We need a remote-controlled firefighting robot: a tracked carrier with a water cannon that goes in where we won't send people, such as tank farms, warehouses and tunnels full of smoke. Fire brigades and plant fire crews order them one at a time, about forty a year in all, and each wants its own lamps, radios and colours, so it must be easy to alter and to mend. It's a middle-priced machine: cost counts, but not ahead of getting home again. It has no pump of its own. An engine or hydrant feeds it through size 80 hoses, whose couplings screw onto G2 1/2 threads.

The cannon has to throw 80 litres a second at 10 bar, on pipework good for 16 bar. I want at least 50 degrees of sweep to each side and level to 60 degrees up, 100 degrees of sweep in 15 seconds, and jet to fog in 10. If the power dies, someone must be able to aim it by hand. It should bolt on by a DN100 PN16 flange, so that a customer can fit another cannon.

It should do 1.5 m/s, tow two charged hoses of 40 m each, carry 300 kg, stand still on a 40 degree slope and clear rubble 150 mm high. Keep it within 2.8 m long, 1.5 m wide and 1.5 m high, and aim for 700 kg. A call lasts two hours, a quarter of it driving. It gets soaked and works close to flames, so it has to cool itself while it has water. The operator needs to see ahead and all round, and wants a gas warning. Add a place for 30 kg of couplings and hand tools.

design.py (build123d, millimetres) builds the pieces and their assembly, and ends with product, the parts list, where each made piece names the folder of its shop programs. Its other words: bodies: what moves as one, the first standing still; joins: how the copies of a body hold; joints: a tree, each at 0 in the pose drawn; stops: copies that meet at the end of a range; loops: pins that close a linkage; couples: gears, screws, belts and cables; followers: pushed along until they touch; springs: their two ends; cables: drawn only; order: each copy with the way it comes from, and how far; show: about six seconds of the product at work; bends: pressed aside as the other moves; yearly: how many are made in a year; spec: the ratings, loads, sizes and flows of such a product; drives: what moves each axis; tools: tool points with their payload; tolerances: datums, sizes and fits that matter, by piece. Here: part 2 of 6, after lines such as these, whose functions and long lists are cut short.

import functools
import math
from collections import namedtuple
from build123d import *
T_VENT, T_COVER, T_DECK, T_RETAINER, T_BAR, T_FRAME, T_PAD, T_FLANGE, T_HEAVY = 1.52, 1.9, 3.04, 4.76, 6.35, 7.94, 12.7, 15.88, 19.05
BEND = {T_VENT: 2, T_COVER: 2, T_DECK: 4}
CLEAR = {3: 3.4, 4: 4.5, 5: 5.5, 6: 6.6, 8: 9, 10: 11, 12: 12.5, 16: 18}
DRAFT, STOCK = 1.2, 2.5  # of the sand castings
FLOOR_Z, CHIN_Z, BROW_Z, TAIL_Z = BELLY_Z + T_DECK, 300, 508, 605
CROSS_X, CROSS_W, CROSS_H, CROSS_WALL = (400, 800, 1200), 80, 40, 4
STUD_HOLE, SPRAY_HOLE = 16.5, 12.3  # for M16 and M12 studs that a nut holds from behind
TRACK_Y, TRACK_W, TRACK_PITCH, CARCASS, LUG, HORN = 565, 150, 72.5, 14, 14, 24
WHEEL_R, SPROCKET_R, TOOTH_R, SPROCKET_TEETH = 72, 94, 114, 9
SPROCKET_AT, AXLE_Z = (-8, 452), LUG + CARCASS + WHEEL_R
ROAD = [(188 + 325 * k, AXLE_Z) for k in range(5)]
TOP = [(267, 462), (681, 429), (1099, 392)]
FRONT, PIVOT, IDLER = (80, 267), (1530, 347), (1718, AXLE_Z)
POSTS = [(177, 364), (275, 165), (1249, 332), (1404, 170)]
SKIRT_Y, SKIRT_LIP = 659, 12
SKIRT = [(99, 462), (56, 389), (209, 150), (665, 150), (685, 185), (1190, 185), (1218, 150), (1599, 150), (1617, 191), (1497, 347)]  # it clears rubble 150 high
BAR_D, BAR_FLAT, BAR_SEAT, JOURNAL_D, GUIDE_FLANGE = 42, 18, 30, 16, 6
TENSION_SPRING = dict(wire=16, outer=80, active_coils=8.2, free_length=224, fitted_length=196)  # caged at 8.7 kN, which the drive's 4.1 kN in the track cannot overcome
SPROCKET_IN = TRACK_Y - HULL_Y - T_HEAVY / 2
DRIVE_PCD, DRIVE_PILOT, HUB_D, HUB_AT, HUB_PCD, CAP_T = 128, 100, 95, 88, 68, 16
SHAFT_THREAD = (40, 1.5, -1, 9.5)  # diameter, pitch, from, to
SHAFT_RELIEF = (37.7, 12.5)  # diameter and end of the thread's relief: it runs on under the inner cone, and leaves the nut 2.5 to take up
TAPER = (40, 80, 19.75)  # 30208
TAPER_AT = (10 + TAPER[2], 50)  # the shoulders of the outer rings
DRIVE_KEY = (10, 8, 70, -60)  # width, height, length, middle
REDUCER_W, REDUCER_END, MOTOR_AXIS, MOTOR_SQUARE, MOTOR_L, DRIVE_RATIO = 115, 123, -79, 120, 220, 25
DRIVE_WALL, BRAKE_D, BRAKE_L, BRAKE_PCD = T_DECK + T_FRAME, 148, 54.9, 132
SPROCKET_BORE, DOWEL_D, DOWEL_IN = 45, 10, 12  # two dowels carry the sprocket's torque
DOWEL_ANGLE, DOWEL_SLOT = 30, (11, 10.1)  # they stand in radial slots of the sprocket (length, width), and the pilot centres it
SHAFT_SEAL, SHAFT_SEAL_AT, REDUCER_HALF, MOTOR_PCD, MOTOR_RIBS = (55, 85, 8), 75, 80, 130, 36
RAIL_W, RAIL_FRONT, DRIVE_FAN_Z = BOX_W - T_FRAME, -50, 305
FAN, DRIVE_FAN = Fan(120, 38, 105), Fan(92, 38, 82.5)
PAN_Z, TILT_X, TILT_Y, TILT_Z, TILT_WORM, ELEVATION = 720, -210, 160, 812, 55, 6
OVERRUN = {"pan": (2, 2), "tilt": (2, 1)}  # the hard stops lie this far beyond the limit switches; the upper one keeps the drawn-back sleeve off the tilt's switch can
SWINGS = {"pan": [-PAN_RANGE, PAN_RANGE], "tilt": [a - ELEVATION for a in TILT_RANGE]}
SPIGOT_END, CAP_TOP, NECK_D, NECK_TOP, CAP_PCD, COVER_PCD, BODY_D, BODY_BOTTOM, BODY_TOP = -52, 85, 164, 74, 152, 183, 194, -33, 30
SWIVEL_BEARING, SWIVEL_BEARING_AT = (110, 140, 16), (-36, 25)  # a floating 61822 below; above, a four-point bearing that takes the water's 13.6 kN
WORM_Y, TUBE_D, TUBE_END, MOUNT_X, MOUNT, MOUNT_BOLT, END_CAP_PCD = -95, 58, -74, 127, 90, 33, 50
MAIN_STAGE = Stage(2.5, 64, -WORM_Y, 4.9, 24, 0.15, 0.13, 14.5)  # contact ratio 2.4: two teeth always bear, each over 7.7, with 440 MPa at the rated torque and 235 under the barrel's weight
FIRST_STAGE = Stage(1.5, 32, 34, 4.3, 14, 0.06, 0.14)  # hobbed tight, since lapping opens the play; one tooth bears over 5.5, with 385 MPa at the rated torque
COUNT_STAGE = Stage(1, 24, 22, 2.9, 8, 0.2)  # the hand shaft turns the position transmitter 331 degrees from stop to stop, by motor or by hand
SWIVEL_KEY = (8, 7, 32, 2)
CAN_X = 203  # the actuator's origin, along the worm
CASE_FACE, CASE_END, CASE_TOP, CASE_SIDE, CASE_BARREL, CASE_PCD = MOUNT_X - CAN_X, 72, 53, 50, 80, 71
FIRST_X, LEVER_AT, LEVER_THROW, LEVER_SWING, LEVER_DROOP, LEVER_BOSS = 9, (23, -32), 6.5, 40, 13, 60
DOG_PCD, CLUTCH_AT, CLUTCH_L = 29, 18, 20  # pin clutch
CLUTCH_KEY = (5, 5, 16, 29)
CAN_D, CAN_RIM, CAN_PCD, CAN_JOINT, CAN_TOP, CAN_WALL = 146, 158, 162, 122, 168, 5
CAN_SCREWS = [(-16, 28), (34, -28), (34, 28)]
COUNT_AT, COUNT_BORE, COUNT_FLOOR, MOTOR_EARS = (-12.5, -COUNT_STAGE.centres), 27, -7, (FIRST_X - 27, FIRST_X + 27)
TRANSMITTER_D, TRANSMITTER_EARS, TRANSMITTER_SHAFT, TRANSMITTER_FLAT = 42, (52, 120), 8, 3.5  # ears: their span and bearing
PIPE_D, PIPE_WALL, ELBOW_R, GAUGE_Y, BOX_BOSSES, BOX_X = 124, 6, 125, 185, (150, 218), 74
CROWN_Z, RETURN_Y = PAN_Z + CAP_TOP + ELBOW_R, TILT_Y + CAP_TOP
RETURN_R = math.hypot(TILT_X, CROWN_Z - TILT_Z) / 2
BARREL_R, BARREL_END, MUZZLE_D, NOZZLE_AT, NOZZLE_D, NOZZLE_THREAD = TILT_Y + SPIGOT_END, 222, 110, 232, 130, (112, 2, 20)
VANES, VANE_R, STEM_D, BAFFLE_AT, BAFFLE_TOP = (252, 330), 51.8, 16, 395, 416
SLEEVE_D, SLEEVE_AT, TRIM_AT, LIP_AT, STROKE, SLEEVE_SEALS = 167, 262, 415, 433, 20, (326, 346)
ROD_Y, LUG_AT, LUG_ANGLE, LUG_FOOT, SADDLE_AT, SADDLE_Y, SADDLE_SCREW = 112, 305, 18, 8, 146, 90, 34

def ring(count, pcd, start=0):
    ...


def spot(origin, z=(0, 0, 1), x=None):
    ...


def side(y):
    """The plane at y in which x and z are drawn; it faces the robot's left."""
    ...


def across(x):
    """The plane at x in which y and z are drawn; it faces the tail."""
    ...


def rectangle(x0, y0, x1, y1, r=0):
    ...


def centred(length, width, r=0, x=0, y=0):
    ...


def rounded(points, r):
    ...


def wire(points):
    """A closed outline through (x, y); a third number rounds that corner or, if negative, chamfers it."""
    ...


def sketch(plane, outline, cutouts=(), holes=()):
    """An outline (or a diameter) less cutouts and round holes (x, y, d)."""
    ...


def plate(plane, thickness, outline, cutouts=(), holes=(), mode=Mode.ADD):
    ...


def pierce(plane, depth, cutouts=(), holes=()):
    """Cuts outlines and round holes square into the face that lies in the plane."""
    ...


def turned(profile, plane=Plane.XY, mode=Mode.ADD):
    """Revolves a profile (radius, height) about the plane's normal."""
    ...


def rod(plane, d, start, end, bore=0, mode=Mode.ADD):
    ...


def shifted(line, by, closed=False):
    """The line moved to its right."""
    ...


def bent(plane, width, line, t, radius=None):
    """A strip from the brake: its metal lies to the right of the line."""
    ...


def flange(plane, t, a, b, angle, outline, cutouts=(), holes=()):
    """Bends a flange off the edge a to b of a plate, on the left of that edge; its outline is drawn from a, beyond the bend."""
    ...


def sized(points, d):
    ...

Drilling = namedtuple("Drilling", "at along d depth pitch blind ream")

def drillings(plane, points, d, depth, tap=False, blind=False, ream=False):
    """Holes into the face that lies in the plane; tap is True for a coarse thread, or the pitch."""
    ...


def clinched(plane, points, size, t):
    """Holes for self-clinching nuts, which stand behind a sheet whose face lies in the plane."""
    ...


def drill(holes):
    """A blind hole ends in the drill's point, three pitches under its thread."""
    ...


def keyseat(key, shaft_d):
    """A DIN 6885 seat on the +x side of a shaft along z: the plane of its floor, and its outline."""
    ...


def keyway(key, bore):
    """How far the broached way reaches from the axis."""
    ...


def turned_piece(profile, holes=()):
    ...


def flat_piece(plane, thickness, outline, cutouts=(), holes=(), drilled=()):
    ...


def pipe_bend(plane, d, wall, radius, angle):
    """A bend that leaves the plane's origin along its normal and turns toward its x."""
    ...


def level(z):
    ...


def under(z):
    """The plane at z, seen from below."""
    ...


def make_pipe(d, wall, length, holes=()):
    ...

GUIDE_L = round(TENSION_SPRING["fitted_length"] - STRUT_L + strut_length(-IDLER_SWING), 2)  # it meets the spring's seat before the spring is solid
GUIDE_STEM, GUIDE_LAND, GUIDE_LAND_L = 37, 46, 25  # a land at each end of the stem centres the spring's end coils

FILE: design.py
SPRING_GUIDE = [(8.25, -GUIDE_L), (GUIDE_LAND / 2, -GUIDE_L, -2), (GUIDE_LAND / 2, GUIDE_LAND_L - GUIDE_L), (GUIDE_STEM / 2, GUIDE_LAND_L - GUIDE_L), (GUIDE_STEM / 2, -GUIDE_LAND_L), (GUIDE_LAND / 2, -GUIDE_LAND_L),
                (GUIDE_LAND / 2, 0), (TENSION_SPRING["outer"] / 2, 0), (TENSION_SPRING["outer"] / 2, GUIDE_FLANGE, -1), (8.25, GUIDE_FLANGE)]


def make_spring_seat():
    return flat_piece(Plane.XY, T_BAR, TENSION_SPRING["outer"], holes=[(0, 0, STUD_HOLE)])


def make_spring(sizes):
    return make_pipe(sizes["outer"], sizes["wire"], sizes["fitted_length"])


def make_skirt(s):
    drop = T_COVER + BEND[T_COVER]
    a, b = shifted([SKIRT[0], SKIRT[-1]], drop)
    a, b = (Vector(*p) for p in (a, b))
    with BuildPart() as skirt:
        plate(side(0), T_COVER, [tuple(a)[:2], *rounded(SKIRT[1:-1], 4), tuple(b)[:2]], holes=sized(POSTS, CLEAR[8]))
        flange(side(0), T_COVER, a, b, -90, rectangle(0, 0, (b - a).length, SKIRT_LIP - drop))
        if s > 0:
            mirror(about=Plane.XZ, mode=Mode.REPLACE)
    return skirt.part


@functools.cache
def track_path(out):
    """The loop round sprocket and wheels, out from the track's inner face, clockwise from the sprocket."""
    wheels = [(Vector(*SPROCKET_AT), SPROCKET_R + out)] + [(Vector(*c), WHEEL_R + out) for c in (*TOP, PIVOT, IDLER, ROAD[0], FRONT)]
    normals, edges = [], []
    for (a, ra), (b, rb) in zip(wheels, wheels[1:] + wheels[:1]):
        normals.append((b - a).normalized().rotate(Axis.Z, math.degrees(math.acos((ra - rb) / (b - a).length))))
    for k, (centre, r) in enumerate(wheels):
        following, next_r = wheels[(k + 1) % len(wheels)]
        edges += [Edge.make_three_point_arc(*(centre + n * r for n in (normals[k - 1], (normals[k - 1] + normals[k]).normalized(), normals[k]))), Edge.make_line(centre + normals[k] * r, following + normals[k] * next_r)]
    return edges


CORD = TRACK_PITCH * SPROCKET_TEETH / (2 * math.pi) - SPROCKET_R  # the steel cords lie this deep in the carcass
TRACK_L = sum(e.length for e in track_path(CORD))
TRACK_LINKS = round(TRACK_L / TRACK_PITCH)
FIRST_TOOTH = track_path(CORD)[0] @ 0.5 - Vector(*SPROCKET_AT)


def track_place(links):
    """A frame on the track's inner face, so many links on from the middle of the sprocket's wrap; z points out."""
    run = (track_path(CORD)[0].length / 2 + links * TRACK_L / TRACK_LINKS) % TRACK_L
    for edge in track_path(CORD):
        if run <= edge.length:
            at, way = edge @ (run / edge.length), edge % (run / edge.length)
            return spot((at.X, 0, at.Y), (-way.Y, 0, way.X), (way.X, 0, way.Y)) * Pos(0, 0, -CORD)
        run -= edge.length


def make_track():
    edge = TRACK_W / 2 - 0.5
    lug = Pos(0, 0, CARCASS - 5) * Solid.extrude_taper(Face(wire([(-14, 13), (30, 13), (21, edge), (-27, edge)])), (0, 0, LUG + 5), 24)
    horns = [Solid.make_wedge(26, HORN + 3, 11, 8, 2, 18, 9, Plane((-13, y - 5.5, 3), x_dir=(1, 0, 0), z_dir=(0, 1, 0))) for y in (-19, 19)]
    band = lambda out: Solid.extrude(side(TRACK_W / 2) * Face(Wire(track_path(out))), (0, -TRACK_W, 0))
    with BuildPart() as track:
        add(band(CARCASS))
        add(band(0), mode=Mode.SUBTRACT)
        add([track_place(k) * Pos(-18, -11.5, -6) * Solid.make_box(36, 23, CARCASS + 8) for k in range(TRACK_LINKS)], mode=Mode.SUBTRACT)
        add([track_place(k + shift) * shape for k in range(TRACK_LINKS) for shift, shape in ((0.25, lug), (0.75, lug.mirror(Plane.XZ)), (0.5, horns[0]), (0.5, horns[1]))])
        split(bisect_by=Plane.XY)
    return track.part


# ---------------------------------------------------------------- track drive
SPROCKET_OUT = SPROCKET_IN + T_HEAVY
DRIVE_HOUSING = [(40, -4, -1), (DRIVE_PILOT / 2, -4, -1), (DRIVE_PILOT / 2, 0), (75, 0, -1), (75, 12, -1), (52, 12), (52, 84, -1), (SHAFT_SEAL[1] / 2, 84, -1), (SHAFT_SEAL[1] / 2, SHAFT_SEAL_AT), (40, SHAFT_SEAL_AT, -0.5),
                 (40, TAPER_AT[1]), (35, TAPER_AT[1]), (35, TAPER_AT[0]), (40, TAPER_AT[0])]
DRIVE_HOUSING_HOLES = drillings(level(12), ring(6, DRIVE_PCD, 30), CLEAR[10], 12)
SEAL_LAND = TAPER_AT[1] + TAPER[2]
DRIVE_SHAFT = [(0, -105), (17.49, -105, -1.5), (17.49, -1), (20, -1, -1), (20, SHAFT_THREAD[3]), (SHAFT_RELIEF[0] / 2, SHAFT_THREAD[3]), (SHAFT_RELIEF[0] / 2, SHAFT_RELIEF[1]), (20, SHAFT_RELIEF[1]),
               (20, SEAL_LAND), (27.5, SEAL_LAND, -1.5), (27.5, HUB_AT), (HUB_D / 2, HUB_AT, -1), (HUB_D / 2, SPROCKET_IN, -0.5), (SPROCKET_BORE / 2 - 0.1, SPROCKET_IN), (SPROCKET_BORE / 2 - 0.1, SPROCKET_OUT - 1, -1), (0, SPROCKET_OUT - 1)]
DOWELS = ring(2, HUB_PCD, DOWEL_ANGLE)
DRIVE_SHAFT_HOLES = drillings(level(SPROCKET_IN), ring(6, HUB_PCD), 10, SPROCKET_IN - HUB_AT, tap=True) + drillings(level(SPROCKET_IN), DOWELS, DOWEL_D, DOWEL_IN, blind=True, ream=True)


def make_drive_shaft():
    with BuildPart() as shaft:
        turned(DRIVE_SHAFT)
        floor, outline = keyseat(DRIVE_KEY, 35)
        plate(floor, 10, outline, mode=Mode.SUBTRACT)
        drill(DRIVE_SHAFT_HOLES)
    return shaft.part


SPROCKET_HOLES = drillings(level(T_HEAVY), ring(6, HUB_PCD), CLEAR[10], T_HEAVY)


def make_sprocket_blank():
    with BuildPart() as blank:
        with BuildSketch():
            Circle(SPROCKET_R)
            with PolarLocations(0, SPROCKET_TEETH):
                add(Face(wire([(SPROCKET_R - 4, -15), (TOOTH_R, -6.5, 4), (TOOTH_R, 6.5, 4), (SPROCKET_R - 4, 15)])))
            Circle(SPROCKET_BORE / 2, mode=Mode.SUBTRACT)
        extrude(amount=T_HEAVY)
    return blank.part


def make_sprocket():
    blank = make_sprocket_blank()
    with BuildPart() as sprocket:
        add(blank)
        with BuildSketch():
            with PolarLocations(HUB_PCD / 2, len(DOWELS), DOWEL_ANGLE):
                SlotOverall(*DOWEL_SLOT)
        extrude(amount=T_HEAVY, mode=Mode.SUBTRACT)
        drill(SPROCKET_HOLES)
    return sprocket.part


SPROCKET_CAP = [(0, 0), (HUB_D / 2, 0, -0.5), (HUB_D / 2, CAP_T, -2), (0, CAP_T)]
SPROCKET_CAP_HOLES = drillings(level(CAP_T), ring(6, HUB_PCD), CLEAR[10], CAP_T) + drillings(level(CAP_T), ring(6, HUB_PCD, 30), 8, 8, blind=True) + drillings(level(CAP_T), [(0, 0)], 4, 3, blind=True)
MOTOR_PLANE = Plane((REDUCER_END, 0, MOTOR_AXIS), x_dir=(0, 1, 0), z_dir=(1, 0, 0))
REDUCER_TAPS = drillings(level(-DRIVE_WALL), ring(6, DRIVE_PCD, 30), 10, 20, tap=True, blind=True) + drillings(MOTOR_PLANE, ring(4, MOTOR_PCD, 45), 8, 16, tap=True, blind=True)
MOTOR_SOCKETS = [(Plane((x, -66, 186), z_dir=(0, -1, 0)), d) for x, d in ((-11, 16), (14, 6))]  # phases, encoder
BRAKE_TAPS = drillings(level(MOTOR_L), ring(3, BRAKE_PCD, 90), 6, 12, tap=True, blind=True)


def make_reducer_case():
    with BuildPart() as case:
        plate(level(-DRIVE_WALL - REDUCER_W), REDUCER_W, [(-REDUCER_HALF, -REDUCER_HALF, -28), (REDUCER_END - 20, -REDUCER_HALF, -18), (REDUCER_END - 20, REDUCER_HALF, -18), (-REDUCER_HALF, REDUCER_HALF, -28)], holes=[(0, 0, 55.1)])
        plate(MOTOR_PLANE.offset(-24), 24, centred(MOTOR_SQUARE, MOTOR_SQUARE, 10))
        rod(MOTOR_PLANE, 40.1, -95, 0, mode=Mode.SUBTRACT)
        rod(MOTOR_PLANE, 56.2, -62.1, -39.9, mode=Mode.SUBTRACT)
        rod(Plane.XY, 108.2, -56.1, -35.9, mode=Mode.SUBTRACT)
        drill(REDUCER_TAPS)
    return case.part


def make_reducer_output():
    with BuildPart() as quill:
        rod(Plane.XY, 55, -DRIVE_WALL - REDUCER_W, -DRIVE_WALL, 35)
        rod(Plane.XY, 108, -56, -36, 50)
        plate(level(-DRIVE_WALL - REDUCER_W), REDUCER_W, rectangle(0, -DRIVE_KEY[0] / 2, keyway(DRIVE_KEY, 35), DRIVE_KEY[0] / 2), mode=Mode.SUBTRACT)
    return quill.part


def make_reducer_input():
    with BuildPart() as quill:
        rod(Plane.XY, 40, -94.5, -2)
        rod(Plane.XY, 56, -62, -40)
        plate(level(-44), 42, 20, mode=Mode.SUBTRACT)
        plate(level(-44), 42, rectangle(0, -3, 12.8, 3), mode=Mode.SUBTRACT)
    return quill.part


def make_motor_stator():
    with BuildPart() as stator:
        plate(Plane.XY, 12, centred(MOTOR_SQUARE, MOTOR_SQUARE, 10), holes=sized(ring(4, MOTOR_PCD, 45), CLEAR[8]))
        with BuildSketch(level(12)):
            Circle(46)
            with PolarLocations(51, MOTOR_RIBS):
                Rectangle(13, 2.5)
        extrude(amount=MOTOR_L - 32)
        plate(level(MOTOR_L - 20), 20, BRAKE_D, holes=sized(ring(4, MOTOR_PCD, 45), 14))  # the flange's screws and their driver pass the end shield
        for socket, d in MOTOR_SOCKETS:
            rod(socket, d + 5, -10, 0)
        turned([(0, 0), (10.03, 0), (10.03, 20), (32.5, 20), (32.5, MOTOR_L - 30), (10.03, MOTOR_L - 30), (10.03, MOTOR_L), (0, MOTOR_L)], mode=Mode.SUBTRACT)
        drill(BRAKE_TAPS)
    return stator.part


def make_motor_rotor():
    with BuildPart() as rotor:
        turned([(0, -42), (10, -42, -1), (10, 20.1), (32, 20.1), (32, MOTOR_L - 30.1), (10, MOTOR_L - 30.1), (10, MOTOR_L + 44, -1), (0, MOTOR_L + 44)])
        for start, length in ((-38, 32), (MOTOR_L + 1, 18)):
            plate(level(start), length, rectangle(0, -3, 12.5, 3))
    return rotor.part


def make_brake_body():
    with BuildPart() as brake:
        turned([(59, 0), (BRAKE_D / 2, 0), (BRAKE_D / 2, BRAKE_L, -2), (14, BRAKE_L), (14, 27), (23, 27), (23, 10.2), (59, 10.2)])
        pierce(level(BRAKE_L), BRAKE_L, holes=sized(ring(3, BRAKE_PCD, 90), 6.4))
        revolve(sketch(Plane.XZ, rectangle(BRAKE_D / 2 - 1, 14, BRAKE_D / 2 + 4, 30)), -Axis.Z, 180)  # the hand release, whose lever stands in the bay; drawn at rest
        turned([(0, BRAKE_D / 2), (5, BRAKE_D / 2), (5, 135), (9, 135), (9, 160, 4), (0, 160)], Plane((0, 0, 22), z_dir=(0, -1, 0)))
    return brake.part


def fan_screws(fan, y, z):
    return [(y + s * fan.holes / 2, z + s * fan.holes / 2) for s in (-1, 1)]


DRIVE_RAIL_NUTS = clinched(across(CROSS_X[0]), fan_screws(DRIVE_FAN, 0, DRIVE_FAN_Z), 4, T_DECK)


def make_drive_rail():
    top = SPROCKET_AT[1] - REDUCER_HALF - 0.3
    with BuildPart() as rail:
        bent(side(RAIL_W / 2), RAIL_W, [(RAIL_FRONT, top), (CROSS_X[0], top), (CROSS_X[0], FLOOR_Z + CROSS_H)], T_DECK)
        pierce(across(CROSS_X[0]), T_DECK, holes=[(0, DRIVE_FAN_Z, DRIVE_FAN.size - 6)])
        drill(DRIVE_RAIL_NUTS)
    return rail.part


def make_brake_disc():
    with BuildPart() as disc:
        turned([(10, 0.1), (57, 0.1), (57, 10.1), (21, 10.1), (21, 25), (10, 25)])
        plate(Plane.XY, 25, rectangle(0, -3, 12.8, 3), mode=Mode.SUBTRACT)
    return disc.part


# ---------------------------------------------------------------- swivel: z runs toward the gooseneck, the worm lies along x
def wheel_r(stage):
    return stage.module * stage.teeth / math.cos(math.radians(stage.helix)) / 2


def worm_sizes(stage):
    """Outer radius, root radius, lead, and the groove's width at its root."""
    pitch_r, lead = stage.centres - wheel_r(stage), math.pi * stage.module / math.cos(math.radians(stage.helix))
    return pitch_r + stage.module, pitch_r - 1.25 * stage.module, lead, lead / 2 - 2.5 * stage.module * math.tan(math.radians(stage.pressure))


def cut_worm(stage, half, middle=0):
    """A single right-hand thread about z, over half to each side of the middle, where a groove crosses +x."""
    outer, root, lead, foot = worm_sizes(stage)
    top = foot / 2 + (outer + 0.3 - root) * math.tan(math.radians(stage.pressure))
    turn = Solid.sweep(Plane.XZ * Face(wire([(root, -foot / 2), (outer + 0.3, -top), (outer + 0.3, top), (root, foot / 2)])), Wire([Edge.make_helix(lead, lead, root)]), is_frenet=True)
    count = math.ceil(half / lead + 0.5)
    for k in range(-count, count):
        add(Pos(0, 0, middle + k * lead) * turn, mode=Mode.SUBTRACT)


def gear_section(stage, z, lapped=0):
    """The outline of right-hand involute teeth at z, with so much lapped off each flank; at z = 0 a tooth lies on +x."""
    r, helix = wheel_r(stage), math.radians(stage.helix)
    pressure = math.atan(math.tan(math.radians(stage.pressure)) / math.cos(helix))
    base, tip, root = r * math.cos(pressure), r + stage.module, r - 1.25 * stage.module
    involute, thick = lambda a: math.tan(a) - a, (math.pi / 2 * stage.module - stage.backlash - 2 * lapped) / math.cos(helix)
    half = lambda at: thick / (2 * r) + involute(pressure) - involute(math.acos(min(base / at, 1)))
    point = lambda at, a: Vector(at * math.cos(a), at * math.sin(a), z)
    step, edges, radii = 2 * math.pi / stage.teeth, [], [root + (tip - root) * share for share in (0, 0.1, 0.25, 0.5, 0.75, 1)]
    for a in (k * step + z * math.tan(helix) / r for k in range(stage.teeth)):
        rising, falling = [point(at, a - half(at)) for at in radii], [point(at, a + half(at)) for at in radii[::-1]]
        edges += [Edge.make_spline(rising), Edge.make_line(rising[-1], falling[0]), Edge.make_spline(falling), Edge.make_line(falling[-1], point(root, a + step - half(root)))]
    return Wire(edges)


def gear_teeth(stage):
    """Hobbed teeth about z. In a throat the worm bears along a line, not at a point."""
    def helical(start, end):
        twist = (end - start) * math.tan(math.radians(stage.helix)) / wheel_r(stage)
        return Solid.extrude_linear_with_rotation(Face(gear_section(stage, start)), (0, 0, start), (0, 0, end - start), math.degrees(twist))

    half, edge = stage.face / 2, math.sqrt(2 * stage.throat * (stage.centres - wheel_r(stage)) / math.tan(math.radians(stage.pressure)))
    if not stage.throat:
        return add(helical(-half, half))
    bands = helical(-half, -edge), Solid.make_loft([gear_section(stage, k * edge, (k == 0) * stage.throat) for k in (-1, 0, 1)]), helical(edge, half)
    return add(Solid(Shell([face for band in bands for face in band.faces() if abs(abs(face.center().Z) - edge) > 0.01])))


SEAT_R, RACE_R = SWIVEL_BEARING[0] / 2, SWIVEL_BEARING[1] / 2
NUT_AT, NUT_THREAD = SWIVEL_BEARING_AT[1] + SWIVEL_BEARING[2], (108, 1.5)
SPIGOT = [(48, SPIGOT_END, -4), (65, SPIGOT_END, -1), (65, -44), (59, -44), (59, -42), (57.6, -42), (57.6, -39.35), (59, -39.35), (59, SWIVEL_BEARING_AT[0], -0.5), (SEAT_R, SWIVEL_BEARING_AT[0]),
          (SEAT_R, NUT_AT - 1), (52.8, NUT_AT - 1), (52.8, NUT_AT + 3), (NUT_THREAD[0] / 2, NUT_AT + 3), (NUT_THREAD[0] / 2, NUT_AT + 12, -1), (52, NUT_AT + 12), (52, NECK_TOP - 1, -1.5), (48, NECK_TOP - 1, -1)]


def make_spigot():
    with BuildPart() as spigot:
        turned(SPIGOT)
        floor, outline = keyseat(SWIVEL_KEY, 2 * SEAT_R)
        plate(floor, 10, outline, mode=Mode.SUBTRACT)
    return spigot.part


# Hard stops: a dog under the worm wheel runs between two pins of the cover. The cover has the holes for both axes, and goes on half a turn round for the tilt
COVER_TOP_AT, COVER_TURN, COVER_BOLTS = -20, {"pan": 0, "tilt": 180}, ring(8, COVER_PCD, 22.5)  # its screws are driven through the base flange's holes
STOP_PIN, STOP_PIN_IN, STOP_R, STOP_DOG, STOP_DOG_PINS = (8, 24), 17, 78, (22, 61.2, 82), [(-13, 69), (13, 69)]  # the dog: half its width, its inner and its outer edge
STOP_ANGLE = math.degrees(math.asin((STOP_DOG[0] + STOP_PIN[0] / 2) / STOP_R))
STOP_PINS = {name: [ring(1, 2 * STOP_R, 90 + at + s * (STOP_ANGLE + over) - COVER_TURN[name])[0] for at, over, s in zip(swing, OVERRUN[name], (-1, 1))] for name, swing in SWINGS.items()}
SWIVEL_COVER = [(59.2, -43, -0.5), (BODY_D / 2 - 18, -43), (BODY_D / 2 - 15, -40), (BODY_D / 2, -40, -1), (BODY_D / 2, BODY_BOTTOM), (85.97, BODY_BOTTOM), (85.97, COVER_TOP_AT, -1), (RACE_R, COVER_TOP_AT, -0.5), (RACE_R, -38), (59.2, -38, -0.5)]
SWIVEL_COVER_HOLES = drillings(under(-40), COVER_BOLTS, CLEAR[5], 7) + drillings(level(COVER_TOP_AT), STOP_PINS["pan"] + STOP_PINS["tilt"], STOP_PIN[0], STOP_PIN_IN + 0.5, blind=True, ream=True)
RING_NUT = [(NUT_THREAD[0] / 2, NUT_AT, -0.5), (61, NUT_AT, -0.5), (61, NUT_AT + 11, -0.5), (NUT_THREAD[0] / 2, NUT_AT + 11, -0.5)]
RING_NUT_HOLES = drillings(level(NUT_AT + 11), ring(4, 115), 3, 5, blind=True)  # for a pin spanner
CARRIER_SEALS, O_GROOVE = (56.5, 65.5), 4
WEEP_GROOVE, WEEP_R = (57, 65), RACE_R - 1.5  # what passes the first O-ring drains by this groove to a hole in the neck, and not into the bearings
SEAL_CARRIER = [(64, NUT_AT, -0.5), (RACE_R - 0.03, NUT_AT, -1), (RACE_R - 0.03, WEEP_GROOVE[0]), (WEEP_R, WEEP_GROOVE[0]), (WEEP_R, WEEP_GROOVE[1]), (RACE_R - 0.03, WEEP_GROOVE[1]),
                (RACE_R - 0.03, NECK_TOP, -0.5), (57, NECK_TOP), (57, NECK_TOP - 2.4), (52.1, NECK_TOP - 2.4),
                *(p for z in CARRIER_SEALS[::-1] for p in ((52.1, z + O_GROOVE), (54.5, z + O_GROOVE), (54.5, z), (52.1, z))), (52.1, NUT_AT + 13, -1), (64, NUT_AT + 13)]
CARRIER_WEEP = drillings(across(WEEP_R), [(0, (sum(CARRIER_SEALS) + O_GROOVE) / 2)], 2.5, 17)
SWIVEL_CAP = [(50, NECK_TOP), (NECK_D / 2 + 0.15, NECK_TOP), (NECK_D / 2 + 0.15, 63, -1), (92, 63, -1), (92, 72), (89, 72), (89, 75), (92, 75), (92, CAP_TOP, -2), (PIPE_D / 2 - PIPE_WALL, CAP_TOP), (50, NECK_TOP + 3)]
SWIVEL_CAP_HOLES = drillings(level(CAP_TOP), ring(8, CAP_PCD, 22.5), CLEAR[6], CAP_TOP - NECK_TOP)
WORM_AXIS = Plane((0, WORM_Y, 0), x_dir=(0, 1, 0), z_dir=(1, 0, 0))
WORM_BEARING, WORM_BEARING_AT, WORM_BORE = (20, 42, 12), (TUBE_END + 2, MOUNT_X - 14), 38  # 7004 AC, face to face, for the worm's 3.5 kN of thrust
WORM_SEAT, WORM_SHIM = 14.5, (30, 41.8, 0.5)  # the outer rings stand clear of their seats' floors, and DIN 988 shims under the cap set the end play to 0.02 to 0.07
MOUNT_BOLTS = [(u, v) for u in (-MOUNT_BOLT, MOUNT_BOLT) for v in (-MOUNT_BOLT, MOUNT_BOLT)]

NIPPLE_X = 45
HOUSING_HOLES = (drillings(under(BODY_BOTTOM), COVER_BOLTS, 5, 10.5, tap=True, blind=True) + drillings(level(NECK_TOP), ring(8, CAP_PCD, 22.5), 6, 16, tap=True, blind=True)
                 + drillings(WORM_AXIS.offset(MOUNT_X), MOUNT_BOLTS, 8, 18, tap=True) + drillings(Plane((TUBE_END, WORM_Y, 0), x_dir=(0, -1, 0), z_dir=(-1, 0, 0)), ring(3, END_CAP_PCD), 4, 9, tap=True, blind=True)
                 + drillings(side(WORM_Y - TUBE_D / 2), [(NIPPLE_X, 0)], 6, 12, tap=True) + drillings(Plane((-NECK_D / 2 - STOCK, 0, WEEP_GROOVE[0] + 2), z_dir=(-1, 0, 0)), [(0, 0)], 3, 15))


def drafted(plane, outline, up, down=None):
    """A prism that tapers both ways from the parting."""
    with BuildPart() as prism:
        for height in filter(None, (up, -up if down is None else -down)):
            add(Solid.extrude_taper(plane * Face(wire(outline)), plane.z_dir * height, DRAFT))
    return prism.part


def lean(height):
    return height * math.tan(math.radians(DRAFT))


def cut_off(plane):
    """Takes away all that lies in front of the plane."""
    rod(plane, 400, 0, 20, mode=Mode.SUBTRACT)


def make_housing_casting():
    low, high, neck = BODY_BOTTOM - STOCK, NECK_TOP + STOCK, NECK_D / 2 + STOCK
    limits, mount = drafted(Plane.XY, rectangle(TUBE_END - STOCK, -200, 200, 0), TUBE_D), drafted(Plane.XY, rectangle(MOUNT_X - 18, WORM_Y - MOUNT / 2, MOUNT_X + STOCK + 0.5, WORM_Y + MOUNT / 2), MOUNT / 2)
    with BuildPart() as casting:
        rod(WORM_AXIS, TUBE_D, TUBE_END - 2 * STOCK, MOUNT_X - 10)
        add(limits, mode=Mode.INTERSECT)
        add(mount & extrude(sketch(WORM_AXIS, centred(MOUNT + 1, MOUNT + 1, 10)), 200, mode=Mode.PRIVATE))
        turned([(0, low), (BODY_D / 2 - lean(-low), low), (BODY_D / 2, 0), (BODY_D / 2 - lean(BODY_TOP), BODY_TOP, 6), (neck, BODY_TOP, 4), (neck - lean(high - BODY_TOP), high), (0, high)])
    return casting.part


HOUSING_TURNED = [(86, BODY_BOTTOM), (110, BODY_BOTTOM), (110, 62), (NECK_D / 2, 62), (NECK_D / 2, NECK_TOP, -0.5), (RACE_R, NECK_TOP, -0.5), (RACE_R, SWIVEL_BEARING_AT[1]), (66, SWIVEL_BEARING_AT[1]), (66, 17), (86, 17)]


def make_swivel_housing():
    casting = make_housing_casting()
    with BuildPart() as housing:
        add(casting)
        turned([(0, BODY_BOTTOM - 5), (104, BODY_BOTTOM - 5), (104, BODY_BOTTOM), *HOUSING_TURNED[:1], *HOUSING_TURNED[:1:-1], (110, NECK_TOP + 5), (0, NECK_TOP + 5)], mode=Mode.SUBTRACT)
        cut_off(across(MOUNT_X))
        rod(WORM_AXIS, TUBE_D + 2, TUBE_END - 5, TUBE_END, mode=Mode.SUBTRACT)
        rod(WORM_AXIS, WORM_BORE, TUBE_END, MOUNT_X, mode=Mode.SUBTRACT)
        for start in (TUBE_END, MOUNT_X - WORM_SEAT):
            rod(WORM_AXIS, WORM_BEARING[1], start, start + WORM_SEAT, mode=Mode.SUBTRACT)
        drill(HOUSING_HOLES)
    return housing.part


def wheel_blank(stage, bore, hub=None):
    tip, half = wheel_r(stage) + stage.module, stage.face / 2
    if not hub:
        return [(bore / 2, -half, -0.3), (tip, -half), (tip, half), (bore / 2, half, -0.3)]
    return [(bore / 2, hub[1], -0.8), (hub[0], hub[1], -0.5), (hub[0], -half), (tip, -half), (tip, half), (hub[0], half), (hub[0], hub[2], -0.5), (bore / 2, hub[2], -0.8)]


WHEEL_HUB, WHEEL_BORE = (61, SWIVEL_BEARING_AT[0] + SWIVEL_BEARING[2], SWIVEL_BEARING_AT[1]), 2 * SEAT_R + 0.2  # it slides over the upper bearing's seat, and the ring nut clamps it
WORM_WHEEL_HOLES = drillings(level(MAIN_STAGE.face / 2), STOP_DOG_PINS, STOP_PIN[0], MAIN_STAGE.face, ream=True)
STOP_DOG_HOLES = drillings(level(T_BAR), STOP_DOG_PINS, STOP_PIN[0], T_BAR, ream=True)  # drilled and reamed through dog and wheel together


def make_worm_wheel():
    with BuildPart() as wheel:
        gear_teeth(MAIN_STAGE)
        turned([(0, WHEEL_HUB[1]), (WHEEL_HUB[0], WHEEL_HUB[1], -0.5), (WHEEL_HUB[0], WHEEL_HUB[2], -0.5), (0, WHEEL_HUB[2])])
        turned([(0, WHEEL_HUB[1]), (WHEEL_BORE / 2 + 0.8, WHEEL_HUB[1]), (WHEEL_BORE / 2, WHEEL_HUB[1] + 0.8), (WHEEL_BORE / 2, WHEEL_HUB[2] - 0.8), (WHEEL_BORE / 2 + 0.8, WHEEL_HUB[2]), (0, WHEEL_HUB[2])], mode=Mode.SUBTRACT)
        plate(level(WHEEL_HUB[1]), WHEEL_HUB[2] - WHEEL_HUB[1], rectangle(0, -SWIVEL_KEY[0] / 2, keyway(SWIVEL_KEY, 2 * SEAT_R), SWIVEL_KEY[0] / 2), mode=Mode.SUBTRACT)
        drill(WORM_WHEEL_HOLES)
    return wheel.part


def make_stop_dog():
    half, inner, outer = STOP_DOG
    return flat_piece(Plane.XY, T_BAR, rectangle(-half, inner, half, outer, 2), drilled=STOP_DOG_HOLES)


WORM_HALF, TANG, TANG_AT, TANG_END = 26, 6, MOUNT_X - 2, MOUNT_X + 10
WORM = [(0, WORM_BEARING_AT[0]), (10, WORM_BEARING_AT[0], -1), (10, WORM_BEARING_AT[0] + 12), (11.5, WORM_BEARING_AT[0] + 12), (11.5, -WORM_HALF), (worm_sizes(MAIN_STAGE)[0], -WORM_HALF), (worm_sizes(MAIN_STAGE)[0], WORM_HALF),
        (11.5, WORM_HALF), (11.5, WORM_BEARING_AT[1]), (10, WORM_BEARING_AT[1]), (10, TANG_AT, -0.5), (8.4, TANG_AT), (8.4, TANG_END, -1), (0, TANG_END)]


def make_worm():
    with BuildPart() as worm:
        turned(WORM)
        cut_worm(MAIN_STAGE, WORM_HALF)
        for x in (TANG / 2 - 0.05, -20):
            plate(level(TANG_AT + 0.5), 20, rectangle(x, -20, x + 20 - TANG / 2 + 0.05, 20), mode=Mode.SUBTRACT)
    return worm.part


END_CAP_IN = WORM_BEARING_AT[0] - WORM_SHIM[2] - TUBE_END
END_CAP = [(0, -6), (TUBE_D / 2, -6, -1), (TUBE_D / 2, 0), (20.97, 0), (20.97, END_CAP_IN, -0.5), (17, END_CAP_IN), (17, -1), (0, -1)]
END_CAP_HOLES = drillings(level(0), [(-x, y) for x, y in ring(3, END_CAP_PCD)], CLEAR[4], 6)

# ---------------------------------------------------------------- actuator: x along the worm, z up the can, y along the motor
SHAFT_AXIS = across(0)
MOTOR_SEAT = Plane((FIRST_X, 0, FIRST_STAGE.centres), x_dir=(0, 0, -1), z_dir=(0, 1, 0))
LEVER_SEAT = Plane((LEVER_AT[0], 0, LEVER_AT[1]), x_dir=(1, 0, 0), z_dir=(0, -1, 0))
HAND_BEARING, HAND_BEARING_AT = (17, 35, 10), (-60, 70)  # 6003
CASE_NECK, CASE_CORED, BORED_TO = 62, 55, -9
CASE_ROOM, CASE_SEAT, MOTOR_BORE, LEVER_D, LEVER_END, KEEPER_Y, HANDLE_D, HANDLE_Y = 59, 62, 28, 20, 19, -40, 10, 68
LEVER_LEAD_IN = (1.5, 30)  # length and angle of the cone that leads the lever's O-ring into its bore
LEVER_MOUTH = LEVER_D + 2 * LEVER_LEAD_IN[0] * math.tan(math.radians(LEVER_LEAD_IN[1]))
CASE_FRONT, ROOM_AT = Plane((CASE_FACE, 0, 0), x_dir=(0, 1, 0), z_dir=(-1, 0, 0)), -25
TRANSMITTER_FEET = [(COUNT_AT[0] + x, COUNT_AT[1] + y) for x, y in ring(2, *TRANSMITTER_EARS)]
COUNT_AXIS = Plane((*COUNT_AT, 0))
CASE_NIPPLE = Plane((FIRST_X, CASE_SIDE, -14), z_dir=(0, 1, 0))  # its hole opens on the first wheel's teeth
CASE_HOLES = (drillings(CASE_FRONT, MOUNT_BOLTS, CLEAR[8], 12) + drillings(across(CASE_END), ring(4, CASE_PCD, 45), 4, 10, tap=True, blind=True) + drillings(level(CASE_TOP), CAN_SCREWS, 5, 10, tap=True, blind=True)
              + drillings(level(CASE_TOP), TRANSMITTER_FEET, 4, 10, tap=True, blind=True) + drillings(Plane((0, CASE_SIDE, 0), x_dir=(1, 0, 0), z_dir=(0, 1, 0)), [(x, -FIRST_STAGE.centres) for x in MOTOR_EARS], 6, 11, tap=True, blind=True)
              + drillings(LEVER_SEAT.offset(LEVER_BOSS), [(0, 0)], LEVER_D, LEVER_BOSS, blind=True, ream=True) + drillings(under(-50), [(LEVER_AT[0], -KEEPER_Y)], 6, 10, tap=True)
              + drillings(CASE_NIPPLE, [(0, 0)], 6, 8, tap=True, blind=True))
GREASE_WAY = drillings(CASE_NIPPLE, [(0, 0)], 4, 27)


def make_case_casting():
    parting, front = side(0), CASE_FACE - 2 - STOCK
    limits, mount = drafted(parting, rectangle(front, -60, CASE_END + STOCK + 0.5, 60), 60), drafted(parting, rectangle(front, -MOUNT / 2, CASE_FACE + 12 + STOCK, MOUNT / 2), MOUNT / 2)
    block = drafted(parting, rectangle(-30, -50, 48, CASE_TOP + STOCK, 6), CASE_SIDE, CASE_SIDE + STOCK)
    pad, rib = drafted(side(-CASE_SIDE), rectangle(-12, -8, 32, 45, 3), 14, 0), drafted(side(-CASE_SIDE), rectangle(-27, -14, -17, 45, 4), 6, 0)
    with BuildPart() as casting:
        rod(SHAFT_AXIS, CASE_NECK, CASE_FACE + 5, 0)
        rod(SHAFT_AXIS, CASE_BARREL, 0, CASE_END + 2 * STOCK)
        add(limits, mode=Mode.INTERSECT)
        add([mount & extrude(sketch(across(-100), centred(MOUNT + 1, MOUNT + 1, 10)), 100, mode=Mode.PRIVATE), block, pad, rib])
        turned([(0, CASE_SIDE - 1), (16, CASE_SIDE - 1), (15.5, LEVER_BOSS + STOCK), (0, LEVER_BOSS + STOCK)], LEVER_SEAT)
    return casting.part


CASE_TURNED = [(17.5, CASE_FACE - 2, -0.5), (20.97, CASE_FACE - 2), (20.97, CASE_FACE), (66, CASE_FACE), (66, CASE_FACE + 12), (CASE_NECK / 2 + 2, CASE_FACE + 12), (CASE_NECK / 2 + 2, CASE_FACE + 18), (66, CASE_FACE + 18), (66, CASE_END),
               (CASE_SEAT / 2, CASE_END, -0.5), (CASE_SEAT / 2, CASE_END - 10), (CASE_ROOM / 2, CASE_END - 10), (CASE_ROOM / 2, BORED_TO), (14, BORED_TO), (14, HAND_BEARING_AT[0] + 10), (17.5, HAND_BEARING_AT[0] + 10)]
CASE_CORE = [(0, CASE_FACE - 40), (14, CASE_FACE - 40), (14, ROOM_AT), (CASE_CORED / 2, ROOM_AT, 3), (CASE_CORED / 2, CASE_END + 40), (0, CASE_END + 40)]


def make_gear_case():
    casting = make_case_casting()
    with BuildPart() as case:
        add(casting)
        turned([(0, CASE_FACE - 9), (70, CASE_FACE - 9), (70, CASE_FACE), *CASE_TURNED[2::-1], CASE_TURNED[-1], (0, CASE_TURNED[-1][1])], SHAFT_AXIS, Mode.SUBTRACT)
        turned(CASE_TURNED[4:8], SHAFT_AXIS, Mode.SUBTRACT)
        turned([(0, CASE_END + 9), (50, CASE_END + 9), (50, CASE_END), *CASE_TURNED[9:13], (0, BORED_TO)], SHAFT_AXIS, Mode.SUBTRACT)
        turned(CASE_CORE, SHAFT_AXIS, Mode.SUBTRACT)
        cut_off(level(CASE_TOP))
        cut_off(MOTOR_SEAT.offset(CASE_SIDE))
        rod(LEVER_SEAT, 34, LEVER_BOSS, LEVER_BOSS + 5, mode=Mode.SUBTRACT)
        rod(MOTOR_SEAT, MOTOR_BORE, -18, CASE_SIDE, mode=Mode.SUBTRACT)
        rod(COUNT_AXIS, COUNT_BORE, COUNT_FLOOR, CASE_TOP, mode=Mode.SUBTRACT)
        drill(CASE_HOLES)
        turned([(0, 0), (LEVER_MOUTH / 2, 0), (LEVER_D / 2, -LEVER_LEAD_IN[0]), (0, -LEVER_LEAD_IN[0])], LEVER_SEAT.offset(LEVER_BOSS), Mode.SUBTRACT)
        drill(GREASE_WAY)
    return case.part


HAND_SEAL, HAND_SEAL_AT = (14, 24, 7), 89
CASE_CAP = [(23, 96, -2), (23, 80), (CASE_BARREL / 2, 80, -1), (CASE_BARREL / 2, CASE_END), (CASE_SEAT / 2 - 0.03, CASE_END), (CASE_SEAT / 2 - 0.03, 66, -1), (17.5, 66, -0.5), (17.5, 80), (14, 80), (14, 82), (7.5, 82),
            (7.5, HAND_SEAL_AT), (HAND_SEAL[1] / 2, HAND_SEAL_AT), (HAND_SEAL[1] / 2, 96, -0.5)]
CASE_CAP_HOLES = drillings(level(80), ring(4, CASE_PCD, 45), CLEAR[4], 8)
FIRST_AT, HANDWHEEL_AT = FIRST_X - FIRST_STAGE.face / 2, 97
CLIP_AT, FRONT_CLIP, FIRST_BORE = FIRST_AT + FIRST_STAGE.face + 0.1, HAND_BEARING_AT[0] - 1.15, 17.05
COUNT_HALF, COUNT_RELIEF = 6, 5.5  # the counter's worm is cut between two reliefs
RELIEFS = [p for z in (COUNT_AT[0] - COUNT_HALF - COUNT_RELIEF, COUNT_AT[0] + COUNT_HALF) for p in ((11, z), (8.5, z), (8.5, z + COUNT_RELIEF), (11, z + COUNT_RELIEF))]
HAND_SHAFT = [(0, CASE_FACE - 1), (8.5, CASE_FACE - 1, -0.5), (8.5, FRONT_CLIP), (8.1, FRONT_CLIP), (8.1, FRONT_CLIP + 1.1), (8.5, FRONT_CLIP + 1.1), (8.5, HAND_BEARING_AT[0] + 10), (11, HAND_BEARING_AT[0] + 10), *RELIEFS,
              (11, FIRST_AT), (8.5, FIRST_AT), (8.5, CLIP_AT), (8.1, CLIP_AT), (8.1, CLIP_AT + 1.1), (8.5, CLIP_AT + 1.1), (8.5, 80, -0.5), (6.99, 80), (6.99, 120, -1), (0, 120)]
SLOT_END, FLAT_AT = TANG_END - CAN_X + 0.2, (98, 108)


def make_hand_shaft():
    with BuildPart() as shaft:
        turned(HAND_SHAFT)
        plate(level(CASE_FACE - 1), SLOT_END - CASE_FACE + 1, centred(TANG, 20), mode=Mode.SUBTRACT)
        floor, outline = keyseat(CLUTCH_KEY, 17)
        plate(floor, 10, outline, mode=Mode.SUBTRACT)
        plate(across(6), 2, rectangle(-8, FLAT_AT[0], 8, FLAT_AT[1]), mode=Mode.SUBTRACT)
        cut_worm(COUNT_STAGE, COUNT_HALF, COUNT_AT[0])
    return shaft.part


DOGS = ring(2, DOG_PCD, 90)
FIRST_WHEEL_HOLES = drillings(level(FIRST_STAGE.face / 2), DOGS, 5.2, FIRST_STAGE.face)


def make_first_wheel():
    with BuildPart() as wheel:
        gear_teeth(FIRST_STAGE)
        rod(Plane.XY, FIRST_BORE, -FIRST_STAGE.face, FIRST_STAGE.face, mode=Mode.SUBTRACT)
        drill(FIRST_WHEEL_HOLES)
    return wheel.part


FINGER = Vector(0, LEVER_THROW).rotate(Axis.Z, LEVER_SWING / 2)  # the lever's pin, at rest
COLLAR_AT = LEVER_AT[0] + FINGER.X + 2.5 - CLUTCH_AT
CLUTCH = [(8.53, 0, -0.5), (19, 0, -0.5), (19, COLLAR_AT), (28, COLLAR_AT), (28, COLLAR_AT + 6, -0.5), (19, COLLAR_AT + 6), (19, CLUTCH_L, -0.5), (8.53, CLUTCH_L, -0.5)]
CLUTCH_HOLES = drillings(level(CLUTCH_L), DOGS, 5, CLUTCH_L, ream=True)


def make_clutch():
    with BuildPart() as clutch:
        turned(CLUTCH)
        plate(Plane.XY, CLUTCH_L, rectangle(0, -2.55, keyway(CLUTCH_KEY, 17), 2.55), mode=Mode.SUBTRACT)
        drill(CLUTCH_HOLES)
    return clutch.part


LEVER_SEAL, LEVER_TOP = (52, 2.65), 76  # the O-ring's groove: its place and width
LEVER_SHAFT = [(0, LEVER_END), (9.97, LEVER_END, -0.5), (9.97, LEVER_SEAL[0]), (8.3, LEVER_SEAL[0]), (8.3, sum(LEVER_SEAL)), (9.97, sum(LEVER_SEAL)), (9.97, LEVER_BOSS + 0.2), (14, LEVER_BOSS + 0.2), (14, LEVER_TOP, -2), (0, LEVER_TOP)]
HANDLE_SEAT = Plane((0, 0, HANDLE_Y), z_dir=Vector(-1, 0).rotate(Axis.Z, LEVER_DROOP - LEVER_SWING / 2))
LEVER_HOLES = [Drilling(Vector(0, LEVER_THROW, LEVER_END), Vector(0, 0, 1), 5, 11, 0, True, False), *drillings(HANDLE_SEAT.offset(14), [(0, 0)], HANDLE_D - 0.03, 28, ream=True)]
KEEPER_TIP, KEEPER_SLOT = 7.5, 6.4  # the tip of a set screw stands in a slot of the shaft, keeps it in, and meets the slot's floor at both ends of the swing
KEEPER_FLOOR = round(KEEPER_TIP * math.cos(math.radians(LEVER_SWING / 2)) - 2.5 * math.sin(math.radians(LEVER_SWING / 2)), 2)


def make_lever_shaft():
    """Drawn in the middle of its swing."""
    with BuildPart() as shaft:
        turned(LEVER_SHAFT)
        plate(side(-KEEPER_FLOOR), LEVER_D, centred(2 * LEVER_D, KEEPER_SLOT, 0, 0, -KEEPER_Y), mode=Mode.SUBTRACT)
        drill(LEVER_HOLES)
    return shaft.part


HANDLE = [(0, -12), (HANDLE_D / 2, -12, -1), (HANDLE_D / 2, 88, -2), (0, 88)]  # knurled where it is pressed in
HANDWHEEL = [(7, HANDWHEEL_AT, -0.5), (14, HANDWHEEL_AT, -1), (14, 109), (40, 112), (47.5, 112, 3), (47.5, 122, 3), (39, 122), (36, 117), (7, 117, -0.5)]
HANDWHEEL_TAP = drillings(across(14), [(0, sum(FLAT_AT) / 2)], 6, 9, tap=True)
MOTOR_WORM_HALF, MOTOR_PIN_AT = 14, 24
MOTOR_WORM = [(5, -MOTOR_WORM_HALF, -0.3), (worm_sizes(FIRST_STAGE)[0], -MOTOR_WORM_HALF), (worm_sizes(FIRST_STAGE)[0], MOTOR_WORM_HALF), (7.9, MOTOR_WORM_HALF), (7.9, 32, -0.5), (5, 32, -0.3)]
MOTOR_PIN = drillings(across(7.9), [(0, MOTOR_PIN_AT)], 3, 15.8)


def make_motor_worm():
    with BuildPart() as worm:
        turned(MOTOR_WORM)
        cut_worm(FIRST_STAGE, MOTOR_WORM_HALF)
        drill(MOTOR_PIN)
    return worm.part


MOTOR_GLAND = Plane((0, 48, 232), z_dir=(0, 1, 0))
MOTOR_EAR_HOLES = [(0, x - FIRST_X) for x in MOTOR_EARS]


def make_monitor_motor():
    with BuildPart() as motor:
        plate(level(CASE_SIDE), 8, centred(36, 70, 8), holes=sized(MOTOR_EAR_HOLES, CLEAR[6]))
        turned([(0, CASE_SIDE - 5), (MOTOR_BORE / 2 - 0.03, CASE_SIDE - 5, -1), (MOTOR_BORE / 2 - 0.03, CASE_SIDE + 4), (17, CASE_SIDE + 4), (17, 98), (36, 106), (36, 118), (34.5, 118), (34.5, 243), (35.5, 243), (35.5, 257, -3), (0, 257)])
        rod(MOTOR_GLAND, 16, -16, 0)
        turned([(0, CASE_SIDE - 5), (5.03, CASE_SIDE - 5), (5.03, 125), (20.5, 125), (20.5, 230), (0, 230)], mode=Mode.SUBTRACT)
    return motor.part


def make_monitor_rotor():
    return turned_piece([(0, -12), (4.99, -12, -0.5), (4.99, 125.1), (20, 125.1), (20, 229.9), (0, 229.9)], MOTOR_PIN)


CAN_LUGS = ring(4, CAN_PCD, 45)
CAN_GLAND = Plane((0, 0, 100), x_dir=(0, 0, 1), z_dir=(0, 1, 0))
CAN_PAD, CAN_BAND = CAN_RIM / 2 - 1, 35  # the milled face under the gland; how far the lugs and the gland's pad run down
CAN_FLOOR = CASE_TOP + 8
CAN_HOLES = (drillings(level(CAN_FLOOR), CAN_SCREWS, CLEAR[5], 8) + drillings(level(CAN_FLOOR), TRANSMITTER_FEET, CLEAR[4], 8) + drillings(level(CAN_JOINT), CAN_LUGS, 6, 16, tap=True, blind=True)
             + drillings(CAN_GLAND.offset(CAN_PAD), [(0, 0)], 16, 12, tap=1.5))
LID_HOLES = drillings(level(CAN_JOINT + 12), CAN_LUGS, CLEAR[6], 12)
CAN_MOUTH, CAN_GROOVE = CAN_D / 2 - CAN_WALL + 0.4, (142, 150, 2.4)  # the groove of the lid's O-ring: inside, outside, depth
CAN_INSIDE = [(CAN_MOUTH, CAN_JOINT + STOCK), (CAN_MOUTH - 1.4, 87, 8), (52.5, CAN_FLOOR, 3), (0, CAN_FLOOR)]
LID_INSIDE = [(CAN_MOUTH, CAN_JOINT - STOCK), (CAN_MOUTH - 1.9, CAN_TOP - CAN_WALL, 3), (0, CAN_TOP - CAN_WALL)]


def can_rim(joint, way, rim, lugs):
    """The rim and the four lugs, from the joint up (1) or down (-1)."""
    turned([(CAN_D / 2 - 3, joint), (CAN_RIM / 2, joint), (CAN_RIM / 2 - 0.3, joint + way * rim), (CAN_D / 2 - 3, joint + way * rim)])
    lug = Solid.extrude_taper(level(joint) * Face(wire([(CAN_D / 2 - 4, -9), (CAN_PCD / 2 + 9, -9, 8), (CAN_PCD / 2 + 9, 9, 8), (CAN_D / 2 - 4, 9)])), (0, 0, way * lugs), DRAFT)
    add([lug.rotate(Axis.Z, angle) for angle in range(45, 360, 90)])


def make_can_casting():
    r, low, top = CAN_D / 2, CASE_TOP - STOCK, CAN_JOINT + STOCK
    with BuildPart() as casting:
        turned([(0, low), (53.5, low), (r - 0.9, 86, 12), (r, top), *CAN_INSIDE])
        can_rim(top, -1, 6 + STOCK, CAN_BAND + STOCK)
        add(Solid.extrude_taper(level(top) * Face(wire(rectangle(-13, r - 4, 13, CAN_PAD + STOCK))), (0, 0, -CAN_BAND - STOCK), DRAFT))
    return casting.part


def make_can():
    casting = make_can_casting()
    with BuildPart() as can:
        add(casting)
        cut_off(level(CAN_JOINT))
        cut_off(under(CASE_TOP))
        rod(CAN_GLAND, 60, CAN_PAD, CAN_PAD + 5, mode=Mode.SUBTRACT)
        rod(COUNT_AXIS, COUNT_BORE, CASE_TOP, CAN_FLOOR, mode=Mode.SUBTRACT)
        rod(level(CAN_JOINT), CAN_GROOVE[1], -CAN_GROOVE[2], 0, CAN_GROOVE[0], Mode.SUBTRACT)
        drill(CAN_HOLES)
    return can.part


def make_lid_casting():
    r, low = CAN_D / 2, CAN_JOINT - STOCK
    with BuildPart() as casting:
        turned([(0, CAN_TOP), (r - 1.5, CAN_TOP, 6), (r, low), *LID_INSIDE])
        can_rim(low, 1, 6 + STOCK, 12 + STOCK)
    return casting.part


def make_can_lid():
    casting = make_lid_casting()
    with BuildPart() as lid:
        add(casting)
        cut_off(under(CAN_JOINT))
        drill(LID_HOLES)
    return lid.part


COUNT_HUB, COUNT_TOP, COUNT_SCREW_Z = 8, 47, 39  # the counter's wheel hangs on the transmitter's shaft
COUNT_WHEEL = [(0, -COUNT_STAGE.face / 2), *wheel_blank(COUNT_STAGE, 0)[1:3], (COUNT_HUB, COUNT_STAGE.face / 2), (COUNT_HUB, COUNT_TOP, -0.5), (0, COUNT_TOP)]
COUNT_SEAT, COUNT_TAP = drillings(level(COUNT_TOP), [(0, 0)], TRANSMITTER_SHAFT, 19, blind=True, ream=True), drillings(across(COUNT_HUB), [(0, COUNT_SCREW_Z)], 4, 5, tap=True)


def make_counter_wheel():
    with BuildPart() as wheel:
        gear_teeth(COUNT_STAGE)
        turned([(0, 0), (COUNT_HUB, 0), *COUNT_WHEEL[-2:]])
        drill(COUNT_SEAT)
        drill(COUNT_TAP)
    return wheel.part


def transmitter_rotor(play):
    r = TRANSMITTER_SHAFT / 2 - 0.01 + play
    return [(0, 30), (r, 30, -0.5), (r, 70 - play), (14 + play, 70 - play), (14 + play, 90 + play), (0, 90 + play)]


def make_transmitter():  # its pilot shuts the hole between can and gear case
    span, bearing = TRANSMITTER_EARS
    with BuildPart() as unit:
        turned([(0, CASE_TOP - 4), (COUNT_BORE / 2 - 0.03, CASE_TOP - 4, -0.5), (COUNT_BORE / 2 - 0.03, CAN_FLOOR), (TRANSMITTER_D / 2, CAN_FLOOR), (TRANSMITTER_D / 2, 114, -2), (0, 114)])
        plate(level(CAN_FLOOR).rotated((0, 0, bearing)), 4, centred(span + 10, 10, 5), holes=sized(ring(2, span), CLEAR[4]))
        turned(transmitter_rotor(0.04), mode=Mode.SUBTRACT)
    return unit.part


def make_transmitter_shaft():
    with BuildPart() as shaft:
        turned(transmitter_rotor(0))
        plate(across(TRANSMITTER_FLAT), 1, rectangle(-4, 0, 4, COUNT_TOP - 2), mode=Mode.SUBTRACT)
    return shaft.part


# ---------------------------------------------------------------- gooseneck, barrel and nozzle
ELBOW_START = Plane((0, 0, PAN_Z + CAP_TOP), x_dir=(0, 1, 0), z_dir=(0, 0, 1))
CROWN = Plane((0, 0, CROWN_Z), x_dir=(TILT_X, 0, TILT_Z - CROWN_Z), z_dir=(0, 1, 0))
GAUGE_SEAT, G1_4 = CROWN_Z + PIPE_D / 2 + 12, (13.16, 1.337)
ELBOW_HOLES = drillings(level(GAUGE_SEAT), [(0, GAUGE_Y)], G1_4[0], 22, tap=G1_4[1]) + drillings(across(BOX_X), [(y, CROWN_Z) for y in BOX_BOSSES], 6, 10, tap=True, blind=True)


def elbow_body(d):
    pipe_bend(ELBOW_START, d, 0, ELBOW_R, 90)
    rod(CROWN, d, ELBOW_R, RETURN_Y)


def elbow_bosses():
    rod(Plane((0, GAUGE_Y, 0)), 24, CROWN_Z, GAUGE_SEAT)
    for y in BOX_BOSSES:
        turned([(0, 0), (11, 0), (9, BOX_X), (0, BOX_X)], Plane((0, y, CROWN_Z), z_dir=(1, 0, 0)))


def solid_of(shape_of, d):
    with BuildPart() as pipe:
        shape_of(d)
    return pipe.part


def hollow(shape_of, d):
    """The bore of a cast pipe."""
    return solid_of(shape_of, d - 2 * PIPE_WALL)


def make_elbow_blank():
    with BuildPart() as blank:
        elbow_body(PIPE_D)
        elbow_bosses()
    return blank.part


def make_gooseneck_elbow():
    blank, bore = make_elbow_blank(), hollow(elbow_body, PIPE_D)
    with BuildPart() as elbow:
        add(blank)
        add(bore, mode=Mode.SUBTRACT)
        drill(ELBOW_HOLES)
    return elbow.part


def return_body(d, wall=0):
    pipe_bend(Plane.XY, d, wall, RETURN_R, 180)


def make_return_bend():
    with BuildPart() as bend:
        return_body(PIPE_D, PIPE_WALL)
    return bend.part


BARREL_START = Plane((0, -BARREL_R, 0), x_dir=(1, 0, 0), z_dir=(0, 1, 0))


def barrel_body(d):
    pipe_bend(BARREL_START, d, 0, BARREL_R, 90)
    turned([(0, BARREL_R), (d / 2, BARREL_R), ((d - PIPE_D + MUZZLE_D) / 2, BARREL_END), (0, BARREL_END)], across(0))


def make_barrel():
    bore = hollow(barrel_body, PIPE_D)
    with BuildPart() as barrel:
        barrel_body(PIPE_D)
        add(bore, mode=Mode.SUBTRACT)
    return barrel.part


SADDLE_R = PIPE_D / 2 - (PIPE_D - MUZZLE_D) / 2 * (SADDLE_AT - BARREL_R) / (BARREL_END - BARREL_R) + 0.05
SADDLE_TAPS = drillings(Plane((0, SADDLE_Y, T_HEAVY / 2), x_dir=(1, 0, 0), z_dir=(0, 1, 0)), [(x, 0) for x in (-SADDLE_SCREW, SADDLE_SCREW)], 8, 14, tap=True, blind=True)


def make_saddle():
    with BuildPart() as saddle:
        plate(Plane.XY, T_HEAVY, [(-40, 30), (40, 30), (44, SADDLE_Y, 2), (-44, SADDLE_Y, 2)])
        rod(Plane.XY, 2 * SADDLE_R, 0, T_HEAVY, mode=Mode.SUBTRACT)
        drill(SADDLE_TAPS)
    return saddle.part


THREAD_R, THREAD_END = NOZZLE_THREAD[0] / 2, NOZZLE_AT + NOZZLE_THREAD[2]
MUZZLE_FLANGE, MUZZLE_SCREWS = 136, ring(4, 126, 45)  # the screws bear on the nozzle body and lock its thread
MUZZLE_TAPS = drillings(under(BARREL_END), MUZZLE_SCREWS, 4, NOZZLE_AT - BARREL_END, tap=True)
MUZZLE = [(49, BARREL_END), (MUZZLE_FLANGE / 2, BARREL_END, -1), (MUZZLE_FLANGE / 2, NOZZLE_AT, -0.5), (54.6, NOZZLE_AT), (54.6, NOZZLE_AT + 6), (THREAD_R, NOZZLE_AT + 6), (THREAD_R, THREAD_END, -1.5), (49, THREAD_END)]
THROAT_AT, SLEEVE_LAND, TRIM_SEAT = 356, 386, 160  # the trim ring's seat is knurled
NOZZLE_BODY = [(60, NOZZLE_AT), (NOZZLE_D / 2, NOZZLE_AT, -1), *(p for z in SLEEVE_SEALS for p in ((NOZZLE_D / 2, z), (62.6, z), (62.6, z + O_GROOVE), (NOZZLE_D / 2, z + O_GROOVE))), (NOZZLE_D / 2, BAFFLE_AT + 10, -2), (50, BAFFLE_AT + 10), (40, BAFFLE_AT - 5), (40, THROAT_AT), (46, VANES[1]),
               (52, VANES[1]), (52, THREAD_END + 5), (THREAD_R + 0.5, THREAD_END + 5), (THREAD_R + 0.5, THREAD_END), (THREAD_R, THREAD_END), (THREAD_R, NOZZLE_AT + 2.4), (60, NOZZLE_AT + 2.4)]
SLEEVE = [(65.1, SLEEVE_AT, -2), (76, SLEEVE_AT, -1), (76, 300), (SLEEVE_D / 2, 300, -1), (SLEEVE_D / 2, TRIM_AT), (TRIM_SEAT / 2, TRIM_AT), (TRIM_SEAT / 2, LIP_AT, -1), (74, LIP_AT), (65.6, TRIM_AT + 2), (65.6, SLEEVE_LAND + 2), (65.1, SLEEVE_LAND)]
TRIM_RING = [(TRIM_SEAT / 2 - 0.045, TRIM_AT, -0.5), (SLEEVE_D / 2 + 1, TRIM_AT, -0.5), (SLEEVE_D / 2 + 1, TRIM_AT + 10, -1), (TRIM_SEAT / 2 - 0.045, TRIM_AT + 10)]
LUG_SEATS = [Plane((0, 0, LUG_AT + T_FLANGE / 2), z_dir=Vector(0, 1).rotate(Axis.Z, a)) for a in (-LUG_ANGLE, LUG_ANGLE)]
SLEEVE_TAPS = [h for seat in LUG_SEATS for h in drillings(seat.offset(SLEEVE_D / 2), [(0, 0)], 6, 10, tap=True, blind=True)]
LUG_HOLES = [h for seat in LUG_SEATS for h in drillings(seat.offset(SLEEVE_D / 2 + LUG_FOOT), [(0, 0)], CLEAR[6], LUG_FOOT + 1)] + drillings(level(LUG_AT + T_FLANGE), [(0, ROD_Y)], CLEAR[10], T_FLANGE)
